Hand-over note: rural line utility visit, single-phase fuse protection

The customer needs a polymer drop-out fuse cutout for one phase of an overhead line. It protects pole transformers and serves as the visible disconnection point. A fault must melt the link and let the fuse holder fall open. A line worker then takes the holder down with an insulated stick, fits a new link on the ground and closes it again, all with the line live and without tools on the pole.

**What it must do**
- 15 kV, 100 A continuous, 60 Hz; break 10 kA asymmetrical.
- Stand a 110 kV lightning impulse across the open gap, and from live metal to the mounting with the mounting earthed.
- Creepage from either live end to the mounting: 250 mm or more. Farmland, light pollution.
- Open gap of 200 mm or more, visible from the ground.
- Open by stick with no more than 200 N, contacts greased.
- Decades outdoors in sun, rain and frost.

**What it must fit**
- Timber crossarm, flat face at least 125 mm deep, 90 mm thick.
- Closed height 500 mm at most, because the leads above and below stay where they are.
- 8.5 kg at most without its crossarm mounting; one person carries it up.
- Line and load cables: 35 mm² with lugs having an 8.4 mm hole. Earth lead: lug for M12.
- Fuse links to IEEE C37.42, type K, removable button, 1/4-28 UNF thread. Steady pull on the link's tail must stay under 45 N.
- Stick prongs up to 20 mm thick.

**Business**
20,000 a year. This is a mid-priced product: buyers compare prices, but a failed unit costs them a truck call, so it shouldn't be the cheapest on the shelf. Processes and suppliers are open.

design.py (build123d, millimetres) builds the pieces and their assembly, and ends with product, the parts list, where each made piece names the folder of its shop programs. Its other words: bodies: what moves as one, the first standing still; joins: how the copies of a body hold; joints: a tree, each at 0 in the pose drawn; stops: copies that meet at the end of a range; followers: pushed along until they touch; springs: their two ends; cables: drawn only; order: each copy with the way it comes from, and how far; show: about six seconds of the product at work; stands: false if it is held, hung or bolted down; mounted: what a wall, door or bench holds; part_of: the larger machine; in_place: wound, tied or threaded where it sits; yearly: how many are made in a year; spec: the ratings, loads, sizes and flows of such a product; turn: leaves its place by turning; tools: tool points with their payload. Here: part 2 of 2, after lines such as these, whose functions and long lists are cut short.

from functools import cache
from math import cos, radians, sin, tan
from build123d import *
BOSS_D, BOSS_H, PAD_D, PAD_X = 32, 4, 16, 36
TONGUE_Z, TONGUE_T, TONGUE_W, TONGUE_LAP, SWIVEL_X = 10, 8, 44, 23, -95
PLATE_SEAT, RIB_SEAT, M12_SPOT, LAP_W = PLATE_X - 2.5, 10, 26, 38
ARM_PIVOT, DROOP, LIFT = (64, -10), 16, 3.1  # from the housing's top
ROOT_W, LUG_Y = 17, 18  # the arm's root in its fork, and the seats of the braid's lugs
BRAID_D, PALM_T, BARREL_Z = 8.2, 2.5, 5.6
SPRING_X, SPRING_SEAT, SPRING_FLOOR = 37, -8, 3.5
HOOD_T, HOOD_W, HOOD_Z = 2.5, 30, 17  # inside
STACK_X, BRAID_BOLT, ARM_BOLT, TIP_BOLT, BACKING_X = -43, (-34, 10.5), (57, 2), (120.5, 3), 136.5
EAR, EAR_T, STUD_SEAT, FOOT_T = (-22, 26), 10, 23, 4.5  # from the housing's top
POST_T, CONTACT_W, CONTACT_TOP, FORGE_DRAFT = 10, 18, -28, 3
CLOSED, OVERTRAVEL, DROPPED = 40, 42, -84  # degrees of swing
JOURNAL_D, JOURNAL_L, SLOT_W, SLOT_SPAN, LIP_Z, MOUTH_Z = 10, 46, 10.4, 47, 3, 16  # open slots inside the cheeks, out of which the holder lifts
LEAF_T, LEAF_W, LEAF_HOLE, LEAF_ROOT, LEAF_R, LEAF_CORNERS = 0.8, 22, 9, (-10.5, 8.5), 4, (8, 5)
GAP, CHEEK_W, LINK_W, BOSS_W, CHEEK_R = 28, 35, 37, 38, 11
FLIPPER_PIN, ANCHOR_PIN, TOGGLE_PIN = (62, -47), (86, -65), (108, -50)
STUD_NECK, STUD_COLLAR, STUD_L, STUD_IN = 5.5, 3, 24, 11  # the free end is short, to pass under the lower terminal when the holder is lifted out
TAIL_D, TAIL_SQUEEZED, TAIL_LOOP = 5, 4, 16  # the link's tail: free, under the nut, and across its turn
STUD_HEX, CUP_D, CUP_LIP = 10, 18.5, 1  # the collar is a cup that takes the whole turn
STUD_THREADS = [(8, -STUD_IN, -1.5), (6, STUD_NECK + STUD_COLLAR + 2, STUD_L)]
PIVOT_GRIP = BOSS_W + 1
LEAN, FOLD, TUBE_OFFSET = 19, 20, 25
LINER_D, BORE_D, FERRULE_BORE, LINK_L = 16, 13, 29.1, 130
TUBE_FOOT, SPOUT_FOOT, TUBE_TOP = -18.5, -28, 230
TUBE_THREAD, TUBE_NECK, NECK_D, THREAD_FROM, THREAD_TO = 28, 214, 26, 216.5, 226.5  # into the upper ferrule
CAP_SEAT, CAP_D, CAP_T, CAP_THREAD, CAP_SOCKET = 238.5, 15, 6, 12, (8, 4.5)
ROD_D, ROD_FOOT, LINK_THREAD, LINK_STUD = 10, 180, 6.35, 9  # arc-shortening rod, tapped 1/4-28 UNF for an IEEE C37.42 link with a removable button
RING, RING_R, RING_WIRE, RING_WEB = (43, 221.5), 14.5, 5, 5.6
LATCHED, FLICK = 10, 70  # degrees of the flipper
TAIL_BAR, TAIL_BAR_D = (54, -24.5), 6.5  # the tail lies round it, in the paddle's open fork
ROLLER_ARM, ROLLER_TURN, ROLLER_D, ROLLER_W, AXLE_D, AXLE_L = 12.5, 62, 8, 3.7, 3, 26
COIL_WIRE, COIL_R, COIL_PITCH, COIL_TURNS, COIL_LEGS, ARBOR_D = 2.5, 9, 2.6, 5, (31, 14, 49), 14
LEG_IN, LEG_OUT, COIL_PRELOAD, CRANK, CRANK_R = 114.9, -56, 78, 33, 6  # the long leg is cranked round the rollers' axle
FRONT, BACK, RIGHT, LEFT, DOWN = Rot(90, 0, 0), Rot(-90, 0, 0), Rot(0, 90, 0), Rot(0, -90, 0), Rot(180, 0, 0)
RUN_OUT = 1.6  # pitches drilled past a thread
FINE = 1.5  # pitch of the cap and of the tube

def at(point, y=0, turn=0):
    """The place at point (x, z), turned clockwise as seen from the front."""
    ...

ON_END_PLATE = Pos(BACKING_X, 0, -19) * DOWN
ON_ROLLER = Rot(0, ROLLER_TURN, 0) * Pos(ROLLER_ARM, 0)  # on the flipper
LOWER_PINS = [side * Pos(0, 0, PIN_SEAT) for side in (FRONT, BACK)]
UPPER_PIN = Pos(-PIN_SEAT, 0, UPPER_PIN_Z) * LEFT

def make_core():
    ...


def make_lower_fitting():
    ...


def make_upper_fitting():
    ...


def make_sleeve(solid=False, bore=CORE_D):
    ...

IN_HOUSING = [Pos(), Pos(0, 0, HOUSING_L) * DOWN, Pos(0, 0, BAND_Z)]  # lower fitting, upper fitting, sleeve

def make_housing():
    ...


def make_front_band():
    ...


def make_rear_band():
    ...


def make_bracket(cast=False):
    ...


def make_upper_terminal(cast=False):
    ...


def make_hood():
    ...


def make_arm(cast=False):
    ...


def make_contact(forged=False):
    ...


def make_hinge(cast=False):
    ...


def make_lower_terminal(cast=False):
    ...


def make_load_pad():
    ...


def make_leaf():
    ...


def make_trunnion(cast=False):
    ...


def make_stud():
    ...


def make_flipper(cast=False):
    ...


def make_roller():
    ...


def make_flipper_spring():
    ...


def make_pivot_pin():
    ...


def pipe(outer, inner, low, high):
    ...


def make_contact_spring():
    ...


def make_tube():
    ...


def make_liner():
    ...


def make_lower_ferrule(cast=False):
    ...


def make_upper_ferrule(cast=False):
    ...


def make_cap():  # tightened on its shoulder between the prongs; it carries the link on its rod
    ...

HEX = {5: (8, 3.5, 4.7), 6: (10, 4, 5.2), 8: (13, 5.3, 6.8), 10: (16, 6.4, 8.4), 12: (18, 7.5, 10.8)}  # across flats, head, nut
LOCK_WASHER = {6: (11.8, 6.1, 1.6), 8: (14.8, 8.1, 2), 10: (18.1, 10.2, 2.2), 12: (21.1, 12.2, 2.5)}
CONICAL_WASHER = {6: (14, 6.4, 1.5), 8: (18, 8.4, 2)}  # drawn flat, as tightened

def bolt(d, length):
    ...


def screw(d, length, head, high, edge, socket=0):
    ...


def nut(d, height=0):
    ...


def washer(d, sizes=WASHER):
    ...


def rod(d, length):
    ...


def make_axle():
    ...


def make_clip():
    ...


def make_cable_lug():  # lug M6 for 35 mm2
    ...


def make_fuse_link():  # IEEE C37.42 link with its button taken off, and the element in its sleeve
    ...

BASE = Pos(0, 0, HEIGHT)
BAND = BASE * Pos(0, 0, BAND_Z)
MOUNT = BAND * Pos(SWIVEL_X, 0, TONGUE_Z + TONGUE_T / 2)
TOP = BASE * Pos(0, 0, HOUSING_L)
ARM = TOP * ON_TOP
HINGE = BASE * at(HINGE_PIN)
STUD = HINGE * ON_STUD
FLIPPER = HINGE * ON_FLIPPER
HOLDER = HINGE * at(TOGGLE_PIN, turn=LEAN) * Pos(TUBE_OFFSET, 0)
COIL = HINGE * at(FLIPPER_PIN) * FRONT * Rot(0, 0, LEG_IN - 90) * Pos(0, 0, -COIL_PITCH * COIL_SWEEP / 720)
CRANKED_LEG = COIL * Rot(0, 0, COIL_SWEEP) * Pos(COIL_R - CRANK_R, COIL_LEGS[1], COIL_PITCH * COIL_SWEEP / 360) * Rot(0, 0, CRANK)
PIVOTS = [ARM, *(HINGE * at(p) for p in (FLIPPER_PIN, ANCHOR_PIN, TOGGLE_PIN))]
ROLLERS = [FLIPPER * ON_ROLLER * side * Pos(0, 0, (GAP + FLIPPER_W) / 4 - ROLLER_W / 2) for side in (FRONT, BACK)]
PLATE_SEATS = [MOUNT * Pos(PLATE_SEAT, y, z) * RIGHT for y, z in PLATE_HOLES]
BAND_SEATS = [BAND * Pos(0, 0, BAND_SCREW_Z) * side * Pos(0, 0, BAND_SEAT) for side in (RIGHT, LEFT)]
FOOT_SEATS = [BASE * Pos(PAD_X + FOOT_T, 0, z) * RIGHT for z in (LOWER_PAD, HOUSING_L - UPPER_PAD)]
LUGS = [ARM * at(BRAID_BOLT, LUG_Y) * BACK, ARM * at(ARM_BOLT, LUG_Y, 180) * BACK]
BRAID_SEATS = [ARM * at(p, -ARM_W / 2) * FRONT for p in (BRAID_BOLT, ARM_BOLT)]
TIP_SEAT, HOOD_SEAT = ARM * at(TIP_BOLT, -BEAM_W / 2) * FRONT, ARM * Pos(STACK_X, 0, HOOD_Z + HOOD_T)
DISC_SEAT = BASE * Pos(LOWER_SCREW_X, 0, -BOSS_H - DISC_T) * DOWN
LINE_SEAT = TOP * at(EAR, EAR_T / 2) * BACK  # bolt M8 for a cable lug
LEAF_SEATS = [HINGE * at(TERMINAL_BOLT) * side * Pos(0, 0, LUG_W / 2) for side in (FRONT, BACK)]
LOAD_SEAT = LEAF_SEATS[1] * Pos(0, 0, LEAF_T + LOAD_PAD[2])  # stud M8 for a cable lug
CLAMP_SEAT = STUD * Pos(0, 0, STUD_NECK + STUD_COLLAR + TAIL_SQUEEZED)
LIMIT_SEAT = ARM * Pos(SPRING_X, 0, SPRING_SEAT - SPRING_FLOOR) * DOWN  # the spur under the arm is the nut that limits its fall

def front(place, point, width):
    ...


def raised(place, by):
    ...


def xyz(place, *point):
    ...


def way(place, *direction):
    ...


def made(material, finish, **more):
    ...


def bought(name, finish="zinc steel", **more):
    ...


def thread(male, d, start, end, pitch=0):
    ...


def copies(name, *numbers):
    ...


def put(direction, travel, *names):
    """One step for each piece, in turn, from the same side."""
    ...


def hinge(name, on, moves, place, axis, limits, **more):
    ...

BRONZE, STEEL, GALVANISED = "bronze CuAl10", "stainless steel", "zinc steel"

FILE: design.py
MADE = {
    "Core": made("pultruded GRP", "#d8d6b0 plastic"),
    "Lower fitting": made("structural steel S355", GALVANISED, set=True),
    "Upper fitting": made("structural steel S355", GALVANISED, set=True, threads=[thread(False, 10, -BOSS_H, 11.5)]),
    "Sleeve": made("structural steel S355", GALVANISED, set=True),
    "Housing": made("silicone HTV", "#7b7f83 rubber"),
    "Front band": made("ductile iron", GALVANISED),
    "Rear band": made("ductile iron", GALVANISED),
    "Bracket": made("ductile iron", GALVANISED),
    "Upper terminal": made(BRONZE, "tin"),
    "Hood": made("mild steel S235", GALVANISED),
    "Arm": made(BRONZE, "bronze"),  # silvered at its two bolted joints
    "Contact": made("copper CuCr1Zr", "copper"),  # silvered at its notch, ramp and post; contact grease on the notch and ramp
    "Contact spring": made("stainless spring steel 301", STEEL),
    "Hinge": made("alloy steel 42CrMo4", GALVANISED),  # hardened, so coated with zinc flake
    "Lower terminal": made(BRONZE, "tin"),
    "Contact leaf": made("beryllium copper", "silver", flexible=True),  # mill-hardened strip, with contact grease
    "Load pad": made("brass C360", "tin"),
    "Trunnion": made(BRONZE, "bronze"),  # silvered where the leaves and the stud bear
    "Clamp stud": made("phosphor bronze", "tin", threads=[thread(True, *span) for span in STUD_THREADS]),  # its M8 end is tightened harder than the M6 nut
    "Flipper": made("stainless steel 304", STEEL),
    "Roller": made("phosphor bronze", "bronze"),
    "Flipper spring": made("stainless spring steel 301", STEEL, flexible=True),
    "Tube": made("filament-wound GRP", "#4a1d1a paint", threads=[thread(True, TUBE_THREAD, THREAD_FROM, THREAD_TO, FINE)]),
    "Liner": made("insulation winding", "#45423f plastic"),  # wound vulcanised fibre, whose gas blows out the arc
    "Lower ferrule": made(BRONZE, "tin"),
    "Upper ferrule": made(BRONZE, "silver", threads=[
        thread(False, TUBE_THREAD, TUBE_NECK + 0.5, TUBE_TOP - RUN_OUT * FINE, FINE), thread(False, CAP_THREAD, TUBE_TOP, CAP_SEAT, FINE)]),
    "Cap": made("copper CuCr1Zr", "silver", threads=[thread(True, CAP_THREAD, TUBE_TOP, CAP_SEAT - FINE, FINE), thread(False, LINK_THREAD, ROD_FOOT, ROD_FOOT + LINK_STUD + 2)]),
    "Pivot pin": made("stainless steel 304", STEEL),
}
BOUGHT = {
    "Fuse link": bought("fuse link type K 100 A 15 kV with removable button head and tail", "tin", material="copper", grams=60, threads=[thread(True, LINK_THREAD, 0, LINK_STUD)]),
    "Tail turn": bought("the fuse link's tail, tinned copper strand 20 mm2, looped round the stud", "tin", material="copper, tinned", grams=5),  # comes as one with the link
    "Clip": bought("DIN6799 6", STEEL),
    "Roller axle": bought(f"ISO2338 {AXLE_D}x{AXLE_L}", STEEL),
    "Spring arbor": bought(f"round spacer {ARBOR_D} x 8.2 x {ARBOR_D}, stainless", STEEL, material="stainless steel", grams=11),
    "Ferrule pin": bought("grooved pin 4 x 8, round head, brass, ISO 8746", "brass", material="brass", grams=1.3),
    "Clamp washer": bought("large washer ISO7093 M6, 18 x 1.6, bronze", "bronze", material="phosphor bronze", grams=3),
    "Clamp nut": bought("ISO4032 M6", "bronze"),
    "Washer M8": bought("ISO7089 M8", STEEL),
    "Washer M12": bought("ISO7089 M12"),
    **{f"Lock washer M{d}": bought(f"spring lock washer M{d}, DIN 127 B", STEEL, material="stainless steel", grams=g) for d, g in ((6, 0.8), (8, 1.6), (10, 2.5), (12, 3.8))},
    **{f"Conical washer M{d}": bought(f"conical spring washer M{d}, DIN 6796", STEEL, material="stainless steel", grams=g) for d, g in ((6, 1.4), (8, 3.1))},
    "Band screw": bought("ISO4762 M8x30", STEEL),
    "Side screw": bought("ISO4762 M8x16", STEEL),
    "Line bolt": bought("ISO4017 M8x16", STEEL),
    "Load bolt": bought("ISO4017 M8x50", STEEL),
    "Load nut": bought("ISO4032 M8", STEEL),
    "Terminal screw": bought("ISO7380 M8x20", STEEL),
    "Top stud": bought("ROD M10x50"),
    "Top nut": bought("high hexagon nut M10, DIN 6330", material="mild steel", grams=17, threads=[thread(False, 10, 0, 15)]),
    "Hood bolt": bought("ISO4017 M6x16", STEEL),
    "Limit screw": bought("ISO7380 M6x45", STEEL),
    "Limit nut": bought("coupling nut M6 x 18, DIN 6334", STEEL, material="stainless steel", grams=8, threads=[thread(False, 6, 0, 18)]),
    "Braid bolt": bought("ISO4017 M6x45", STEEL),
    "Braid lug": bought("tubular cable lug 35 mm2, M6", "tin", material="copper, tinned", grams=11),
    "Contact bolt": bought("ISO4017 M6x16", STEEL),
    "Nut M6": bought("ISO4032 M6", STEEL),
    "Backing screw": bought("ISO4017 M5x12", STEEL),
    "Backing nut": bought("ISO4035 M5", STEEL),
    "Limit washer": bought("ISO7089 M6", STEEL),
    "Jam nut": bought("ISO4035 M6", STEEL),
    "Swivel bolt": bought("ISO4017 M12x45"),
    "Nut M12": bought("ISO4032 M12"),
    "Earthing stud": bought("hanger bolt M12 x 100", material="mild steel", grams=70, hosted=True, threads=[thread(True, 12, -40, 0)]),
    "Coach screw": bought("coach screw 12 x 60, DIN 571", material="mild steel", grams=60, hosted=True),
}
X, Y, Z, BEHIND, BEFORE, BELOW = [1, 0, 0], [0, 1, 0], [0, 0, 1], [-1, 0, 0], [0, -1, 0], [0, 0, -1]
ALONG, BACK_ALONG, OUT, INWARD = (way(HOLDER, *v) for v in (Z, BELOW, X, BEHIND))
ABOVE_ARM, UNDER_ARM, STUD_WAY = way(ARM, *Z), way(ARM, *BELOW), way(STUD, *Z)

product = {
    "name": "Polymer drop-out fuse cutout",
    "yearly": 20000,
    "pieces": {**{name: {"folder": name.lower().replace(" ", "_"), **piece} for name, piece in MADE.items()}, **BOUGHT},
    "bodies": {  # the pins and their clips are free to turn in their holes
        "frame": ["Core-1"],
        "arm": ["Arm-1", "Contact-1", "Contact bolt-1", "Backing screw-1", "Backing nut-1", "Braid bolt-2", "Braid lug-2", "Nut M6-2", *copies("Conical washer M6", 2, 3)],
        "trunnion": ["Trunnion-1", "Clamp stud-1", "Tail turn-1", "Clamp washer-1", "Conical washer M6-4", "Clamp nut-1", "Flipper spring-1", "Spring arbor-1", *copies("Pivot pin", 2, 3, 4), *copies("Clip", 2, 3, 4)],
        "flipper": ["Flipper-1", "Roller axle-1"],
        **{f"roller {n}": copies("Roller", n) for n in (1, 2)},
        "holder": ["Tube-1", "Liner-1", "Lower ferrule-1", "Upper ferrule-1", "Cap-1", "Fuse link-1", *copies("Ferrule pin", 1, 2, 3)],
    },
    "joins": [
        *[[n, "Core-1", "crimp"] for n in ("Lower fitting-1", "Upper fitting-1", "Sleeve-1")],
        *[["Housing-1", n, "overmould"] for n in ("Core-1", "Lower fitting-1", "Upper fitting-1", "Sleeve-1")],
        *[[n, "Tube-1", "glue"] for n in ("Liner-1", "Lower ferrule-1", "Upper ferrule-1")],  # epoxy; the lower ferrule is lined up with the upper one in a jig
        *[[pin, ferrule, "press"] for ferrule, pins in (("Lower ferrule-1", (1, 2)), ("Upper ferrule-1", (3,))) for pin in copies("Ferrule pin", *pins)],
        ["Roller axle-1", "Flipper-1", "press"],
    ],
    "joints": [
        # only a folded holder reaches OVERTRAVEL; a straight one stops at CLOSED, where the contact's notch holds it
        # the journals lie in open slots: the hinge's shoulders keep them down, and only the hanging holder lifts out
        hinge("swing", "frame", "trunnion", HINGE, BEFORE, [DROPPED, OVERTRAVEL], holds_by="posed", lifts_off=True),
        # folded at 0 and straight at FOLD, where the flipper's rollers hold the ferrule's hooks until the link melts
        hinge("toggle", "trunnion", "holder", PIVOTS[3], Y, [0, FOLD], after={"flipper": FLICK}, holds_by="posed"),
        # the link's tail holds it against its spring; without a link it lies at FLICK
        hinge("flipper", "trunnion", "flipper", PIVOTS[1], Y, [0, FLICK]),
        *[{"name": f"roller {n}", "type": "hinge", "on": "flipper", "moves": f"roller {n}", "at": xyz(p, 0, 0, ROLLER_W / 2), "axis": Y} for n, p in enumerate(ROLLERS, 1)],
        hinge("lift", "frame", "arm", ARM, BEFORE, [0, LIFT]),
    ],
    "stops": [
        *[{"joint": "swing", "at": end, "between": ["Trunnion-1", "Hinge-1"]} for end in (DROPPED, OVERTRAVEL)],
        {"joint": "toggle", "at": 0, "between": ["Lower ferrule-1", "Trunnion-1"]},
        {"joint": "toggle", "at": FOLD, "between": ["Lower ferrule-1", "Pivot pin-2"]},
        {"joint": "flipper", "at": 0, "between": ["Flipper-1", "Pivot pin-3"]},
        {"joint": "flipper", "at": FLICK, "between": ["Flipper-1", "Trunnion-1"]},
        {"joint": "lift", "at": 0, "between": ["Arm-1", "Limit washer-1"]},
        {"joint": "lift", "at": LIFT, "between": ["Arm-1", "Hood-1"]},
    ],
    "followers": [{"joint": "lift", "between": ["Contact-1", "Upper ferrule-1"], "toward": -1}],
    "springs": [
        {"copy": "Contact spring-1", "from": ["arm", xyz(ARM, SPRING_X, 0, SPRING_SEAT)], "to": ["frame", xyz(ARM, SPRING_X, 0, HOOD_Z)]},
        {"copy": "Flipper spring-1", "from": ["trunnion", xyz(COIL, COIL_R, 3 - COIL_LEGS[0], 0)],
         "to": ["flipper", xyz(CRANKED_LEG, CRANK_R, COIL_LEGS[2] - 3, 0)]},
    ],
    "cables": [
        {"d": BRAID_D, "finish": "copper", "through": [  # braid round the pivot, 35 mm2, with a bow of slack
            ["frame", xyz(LUGS[0], 26, 0, BARREL_Z), way(LUGS[0], *X)], ["frame", xyz(ARM, 11.5, LUG_Y + BARREL_Z + 5, 7), way(ARM, *X)],
            ["arm", xyz(LUGS[1], 26, 0, BARREL_Z), way(LUGS[1], *BEHIND)]]},
        {"d": TAIL_D, "finish": "tin", "through": [
            ["holder", xyz(HOLDER, 0, 0, ROD_FOOT - LINK_L), BACK_ALONG], ["holder", xyz(HOLDER, 0, 0, SPOUT_FOOT + 3), BACK_ALONG],
            ["flipper", xyz(FLIPPER * at(TAIL_BAR), 0, 0, -(TAIL_BAR_D + TAIL_D) / 2), INWARD],
            ["trunnion", xyz(STUD, -(CUP_D + TAIL_D) / 2, 0, STUD_NECK), STUD_WAY], ["trunnion", xyz(CLAMP_SEAT, -TAIL_LOOP / 2, 0, -TAIL_SQUEEZED / 2), way(STUD, 1, 0, 1)]]},
    ],
    "order": [
        {"put": ["Core-1"]}, *put(Z, 200, "Sleeve", "Upper fitting"), *put(BELOW, 60, "Lower fitting"),
        {"put": ["Housing-1"], "in_place": "poured"},  # injected and cured in a hot mould
        *put(X, 90, "Front band", "Washer M8-1", "Lock washer M8-1", "Band screw-1"),
        *put(BEHIND, 110, "Rear band", "Washer M8-2", "Lock washer M8-2", "Band screw-2"),
        *put(Z, 70, "Top stud", "Upper terminal", "Lock washer M10", "Top nut"), *put(X, 60, "Lock washer M8-4", "Side screw-2"),
        *put(Y, 40, "Washer M8-3", "Conical washer M8-1", "Line bolt"),
        {"group": "contact arm", "steps": [
            {"put": ["Arm-1"]}, *put(UNDER_ARM, 70, "Backing nut", "Backing screw", "Contact"), *put(ABOVE_ARM, 40, "Contact spring"),
            *put(BEFORE, 60, "Conical washer M6-3", "Contact bolt", "Conical washer M6-2", "Braid bolt-2"), *put(Y, 30, "Braid lug-2", "Nut M6-2")]},
        *put(way(ARM, *X), 60, "@contact arm"), *put(ABOVE_ARM, 70, "Hood", "Lock washer M6", "Hood bolt"),
        *put(BEFORE, 60, "Washer M8-6", "Pivot pin-1", "Conical washer M6-1", "Braid bolt-1"), *put(Y, 30, "Washer M8-7"), *put(way(ARM, *BEHIND), 12, "Clip-1"),
        *put(Y, 30, "Braid lug-1", "Nut M6-1"), *put(ABOVE_ARM, 60, "Limit screw"), *put(UNDER_ARM, 30, "Limit washer", "Jam nut", "Limit nut"),
        *put(BELOW, 50, "Lower terminal", "Lock washer M8-5", "Terminal screw"),
        *put(BEFORE, 60, "Contact leaf-1", "Washer M8-5", "Load bolt"), *put(Y, 40, "Contact leaf-2", "Load pad", "Washer M8-4", "Conical washer M8-2", "Load nut"),
        *put(X, 60, "Hinge", "Lock washer M8-3", "Side screw-1"),
        {"group": "fuse holder", "steps": [
            {"group": "fuse tube", "steps": [
                {"put": ["Liner-1"]}, *put(ALONG, 280, "Tube", "Upper ferrule"), *put(BACK_ALONG, 70, "Lower ferrule"),
                *put(BEFORE, 20, "Ferrule pin-1"), *put(Y, 20, "Ferrule pin-2"), *put(INWARD, 20, "Ferrule pin-3")]},
            {"group": "coil", "steps": [{"put": ["Flipper spring-1"]}, *put(BEFORE, 30, "Spring arbor")]},
            {"group": "sprung flipper", "steps": [{"put": ["Flipper-1"]}, *put(BEFORE, 40, "Roller axle", "Roller-1"), *put(Y, 20, "Roller-2"), *put(ALONG, 60, "@coil")]},
            {"put": ["Trunnion-1"]}, *put(STUD_WAY, 60, "Clamp stud"),
            *put(way(FLIPPER, 1, 0, -1), 70, "@sprung flipper"), *put(way(HOLDER, 1, 0, 1), 90, "@fuse tube"),
            *put(BEFORE, 50, *copies("Pivot pin", 2, 3, 4)), *put(BEHIND, 12, *copies("Clip", 2, 3, 4)),
            {"group": "link on its rod", "steps": [{"put": ["Cap-1"]}, *put(BACK_ALONG, 20, "Fuse link")]}, *put(ALONG, 220, "@link on its rod"),
            # the tail is laid in the flipper's fork, drawn taut and clamped with the toggle straight and latched
            *put(STUD_WAY, 60, "Tail turn", "Clamp washer", "Conical washer M6-4", "Clamp nut")]},
        {"put": ["@fuse holder"], "turn": {"at": xyz(HINGE, 0, 0, 0), "axis": BEFORE, "angle": DROPPED}, "path": [[0, 0, LIP_Z + JOURNAL_D / 2 + 0.5], [80, 0, 0]]},
        *put(BEHIND, 60, "Bracket"), *put(Z, 60, "Swivel bolt"), *put(BELOW, 40, "Lock washer M12", "Nut M12-1"),
        *put(X, 75, "Earthing stud", *copies("Washer M12", 1, 2, 3, 4), "Nut M12-2", *copies("Coach screw", 1, 2, 3)),
    ],
    "show": [
        {"move": {"flipper": FLICK}, "seconds": 0.4}, {"move": {"toggle": FOLD}, "seconds": 0.6}, {"move": {"flipper": LATCHED}, "seconds": 0.5},  # loaded and latched
        {"move": {"swing": CLOSED}, "seconds": 1.4}, {"move": {"swing": CLOSED}, "seconds": 0.8},  # closed
        {"move": {"flipper": FLICK}, "seconds": 0.3}, {"move": {"toggle": 5, "swing": 25}, "seconds": 0.5},  # the link melts and the toggle folds
        {"move": {"toggle": FOLD, "swing": DROPPED}, "seconds": 1.5},  # the holder drops out
    ],
    "stands": False,
    "mounted": ["Bracket-1", "Earthing stud-1", *copies("Coach screw", 1, 2, 3)],
    "part_of": "overhead line crossarm",
    "spec": {
        "volts": 15000, "amps": 100, "hz": 60, "ka": 10, "bil_kv": 110, "watts_lost": 15, "cooling": "AN",
        "mates": [["Line bolt-1", "stud M8"], ["Load bolt-1", "stud M8", xyz(LOAD_SEAT, 0, 0, 0), Y], ["Earthing stud-1", "stud M12", xyz(PLATE_SEATS[0], 0, 0, 2.5), X]],
        "swap": {"pull": Z, "grip": "Trunnion-1", "release": "swing", "live": True, "tools": False},  # the hanging holder is lifted out by stick and re-fused on the ground
        "loads": [{"on": "Upper ferrule-1", "newtons": 178, "way": OUT, "at": xyz(HOLDER, RING[0] + RING_R, 0, RING[1])}],
    },
}

if __name__ == "__main__":
    assembly = Compound(children=[
        BASE * make_core(),  # Core
        BASE * IN_HOUSING[0] * make_lower_fitting(),  # Lower fitting
        BASE * IN_HOUSING[1] * make_upper_fitting(),  # Upper fitting
        BAND * make_sleeve(),  # Sleeve
        BASE * make_housing(),  # Housing
        BAND * make_front_band(),  # Front band
        BAND * Rot(0, 0, 180) * make_rear_band(),  # Rear band
        MOUNT * make_bracket(),  # Bracket
        TOP * make_upper_terminal(),  # Upper terminal
        ARM * make_hood(),  # Hood
        ARM * make_arm(),  # Arm
        ARM * make_contact(),  # Contact
        ARM * Pos(SPRING_X, 0, SPRING_SEAT) * make_contact_spring(),  # Contact spring
        HINGE * make_hinge(),  # Hinge
        BASE * make_lower_terminal(),  # Lower terminal
        *[p * make_leaf() for p in LEAF_SEATS],  # Contact leaf
        raised(LEAF_SEATS[1], LEAF_T) * make_load_pad(),  # Load pad
        HINGE * make_trunnion(),  # Trunnion
        STUD * make_stud(),  # Clamp stud
        FLIPPER * make_flipper(),  # Flipper
        *[p * make_roller() for p in ROLLERS],  # Roller
        front(FLIPPER * ON_ROLLER, (0, 0), -AXLE_L) * make_axle(),  # Roller axle
        COIL * make_flipper_spring(),  # Flipper spring
        front(HINGE, FLIPPER_PIN, ARBOR_D) * pipe(ARBOR_D, 8.2, -ARBOR_D, 0),  # Spring arbor
        HOLDER * make_tube(),  # Tube
        HOLDER * make_liner(),  # Liner
        HOLDER * make_lower_ferrule(),  # Lower ferrule
        HOLDER * make_upper_ferrule(),  # Upper ferrule
        HOLDER * make_cap(),  # Cap
        raised(HOLDER, ROD_FOOT) * make_fuse_link(),  # Fuse link
        *[front(p, (0, 0), BOSS_W + 0.2) * make_pivot_pin() for p in PIVOTS],  # Pivot pin
        *[p * Pos(0, PIVOT_GRIP - BOSS_W / 2 - 0.1) * BACK * make_clip() for p in PIVOTS],  # Clip
        *[HOLDER * p * screw(4, 8, 7, 2.4, 2.3) for p in (*LOWER_PINS, UPPER_PIN)],  # Ferrule pin
        CLAMP_SEAT * pipe(TAIL_LOOP, 6.2, -TAIL_SQUEEZED, 0),  # Tail turn
        CLAMP_SEAT * pipe(18, 6.4, 0, 1.6),  # Clamp washer
        raised(CLAMP_SEAT, 3.1) * nut(6),  # Clamp nut
        *[p * washer(8) for p in (*BAND_SEATS, LINE_SEAT, LOAD_SEAT, raised(LEAF_SEATS[0], LEAF_T))],  # Washer M8
        *[ARM * side * Pos(0, 0, HOOD_W / 2 + HOOD_T) * washer(8) for side in (FRONT, BACK)],  # Washer M8
        *[raised(p, 1.6) * washer(8, LOCK_WASHER) for p in BAND_SEATS],  # Lock washer M8
        *[p * washer(8, LOCK_WASHER) for p in (*FOOT_SEATS, DISC_SEAT)],  # Lock washer M8
        *[raised(p, 1.6) * washer(8, CONICAL_WASHER) for p in (LINE_SEAT, LOAD_SEAT)],  # Conical washer M8
        *[raised(p, 3.6) * screw(8, 30, 13, 8, 0.8, 6) for p in BAND_SEATS],  # Band screw
        *[raised(p, 2) * screw(8, 16, 13, 8, 0.8, 6) for p in FOOT_SEATS],  # Side screw
        raised(LINE_SEAT, 3.6) * bolt(8, 16),  # Line bolt
        raised(LEAF_SEATS[0], LEAF_T + 1.6) * bolt(8, 50),  # Load bolt
        raised(LOAD_SEAT, 3.6) * nut(8),  # Load nut
        raised(DISC_SEAT, 2) * screw(8, 20, 14, 4.4, 3.4, 5),  # Terminal screw
        raised(TOP, 41) * rod(10, 50),  # Top stud
        raised(TOP, STUD_SEAT) * washer(10, LOCK_WASHER),  # Lock washer M10
        raised(TOP, STUD_SEAT + 2.2) * nut(10, 15),  # Top nut
        *[p * washer(6, CONICAL_WASHER) for p in (*BRAID_SEATS, TIP_SEAT, raised(CLAMP_SEAT, 1.6))],  # Conical washer M6
        HOOD_SEAT * washer(6, LOCK_WASHER),  # Lock washer M6
        raised(HOOD_SEAT, 1.6) * bolt(6, 16),  # Hood bolt
        ARM * Pos(SPRING_X, 0, HOOD_Z + HOOD_T) * screw(6, 45, 10.5, 3.3, 2.5, 4),  # Limit screw
        LIMIT_SEAT * washer(6),  # Limit washer
        raised(LIMIT_SEAT, 1.6) * nut(6, 3),  # Jam nut
        raised(LIMIT_SEAT, 4.6) * nut(6, 18),  # Limit nut
        *[raised(p, 1.5) * bolt(6, 45) for p in BRAID_SEATS],  # Braid bolt
        *[p * make_cable_lug() for p in LUGS],  # Braid lug
        *[raised(p, PALM_T) * nut(6) for p in LUGS],  # Nut M6
        raised(TIP_SEAT, 1.5) * bolt(6, 16),  # Contact bolt
        ARM * Pos(BACKING_X, 0, CONTACT_TOP + HEX[5][1]) * DOWN * bolt(5, 12),  # Backing screw
        ARM * ON_END_PLATE * nut(5, 2.5),  # Backing nut
        raised(MOUNT, RIB_SEAT) * bolt(12, 45),  # Swivel bolt
        raised(MOUNT * DOWN, TONGUE_T) * washer(12, LOCK_WASHER),  # Lock washer M12
        *[raised(p, 2.5) * nut(12) for p in (raised(MOUNT * DOWN, TONGUE_T), PLATE_SEATS[0])],  # Nut M12
        *[p * washer(12) for p in PLATE_SEATS],  # Washer M12
        raised(PLATE_SEATS[0], 21) * rod(12, 100),  # Earthing stud
        *[raised(p, 2.5) * bolt(12, 60) for p in PLATE_SEATS[1:]],  # Coach screw
    ])
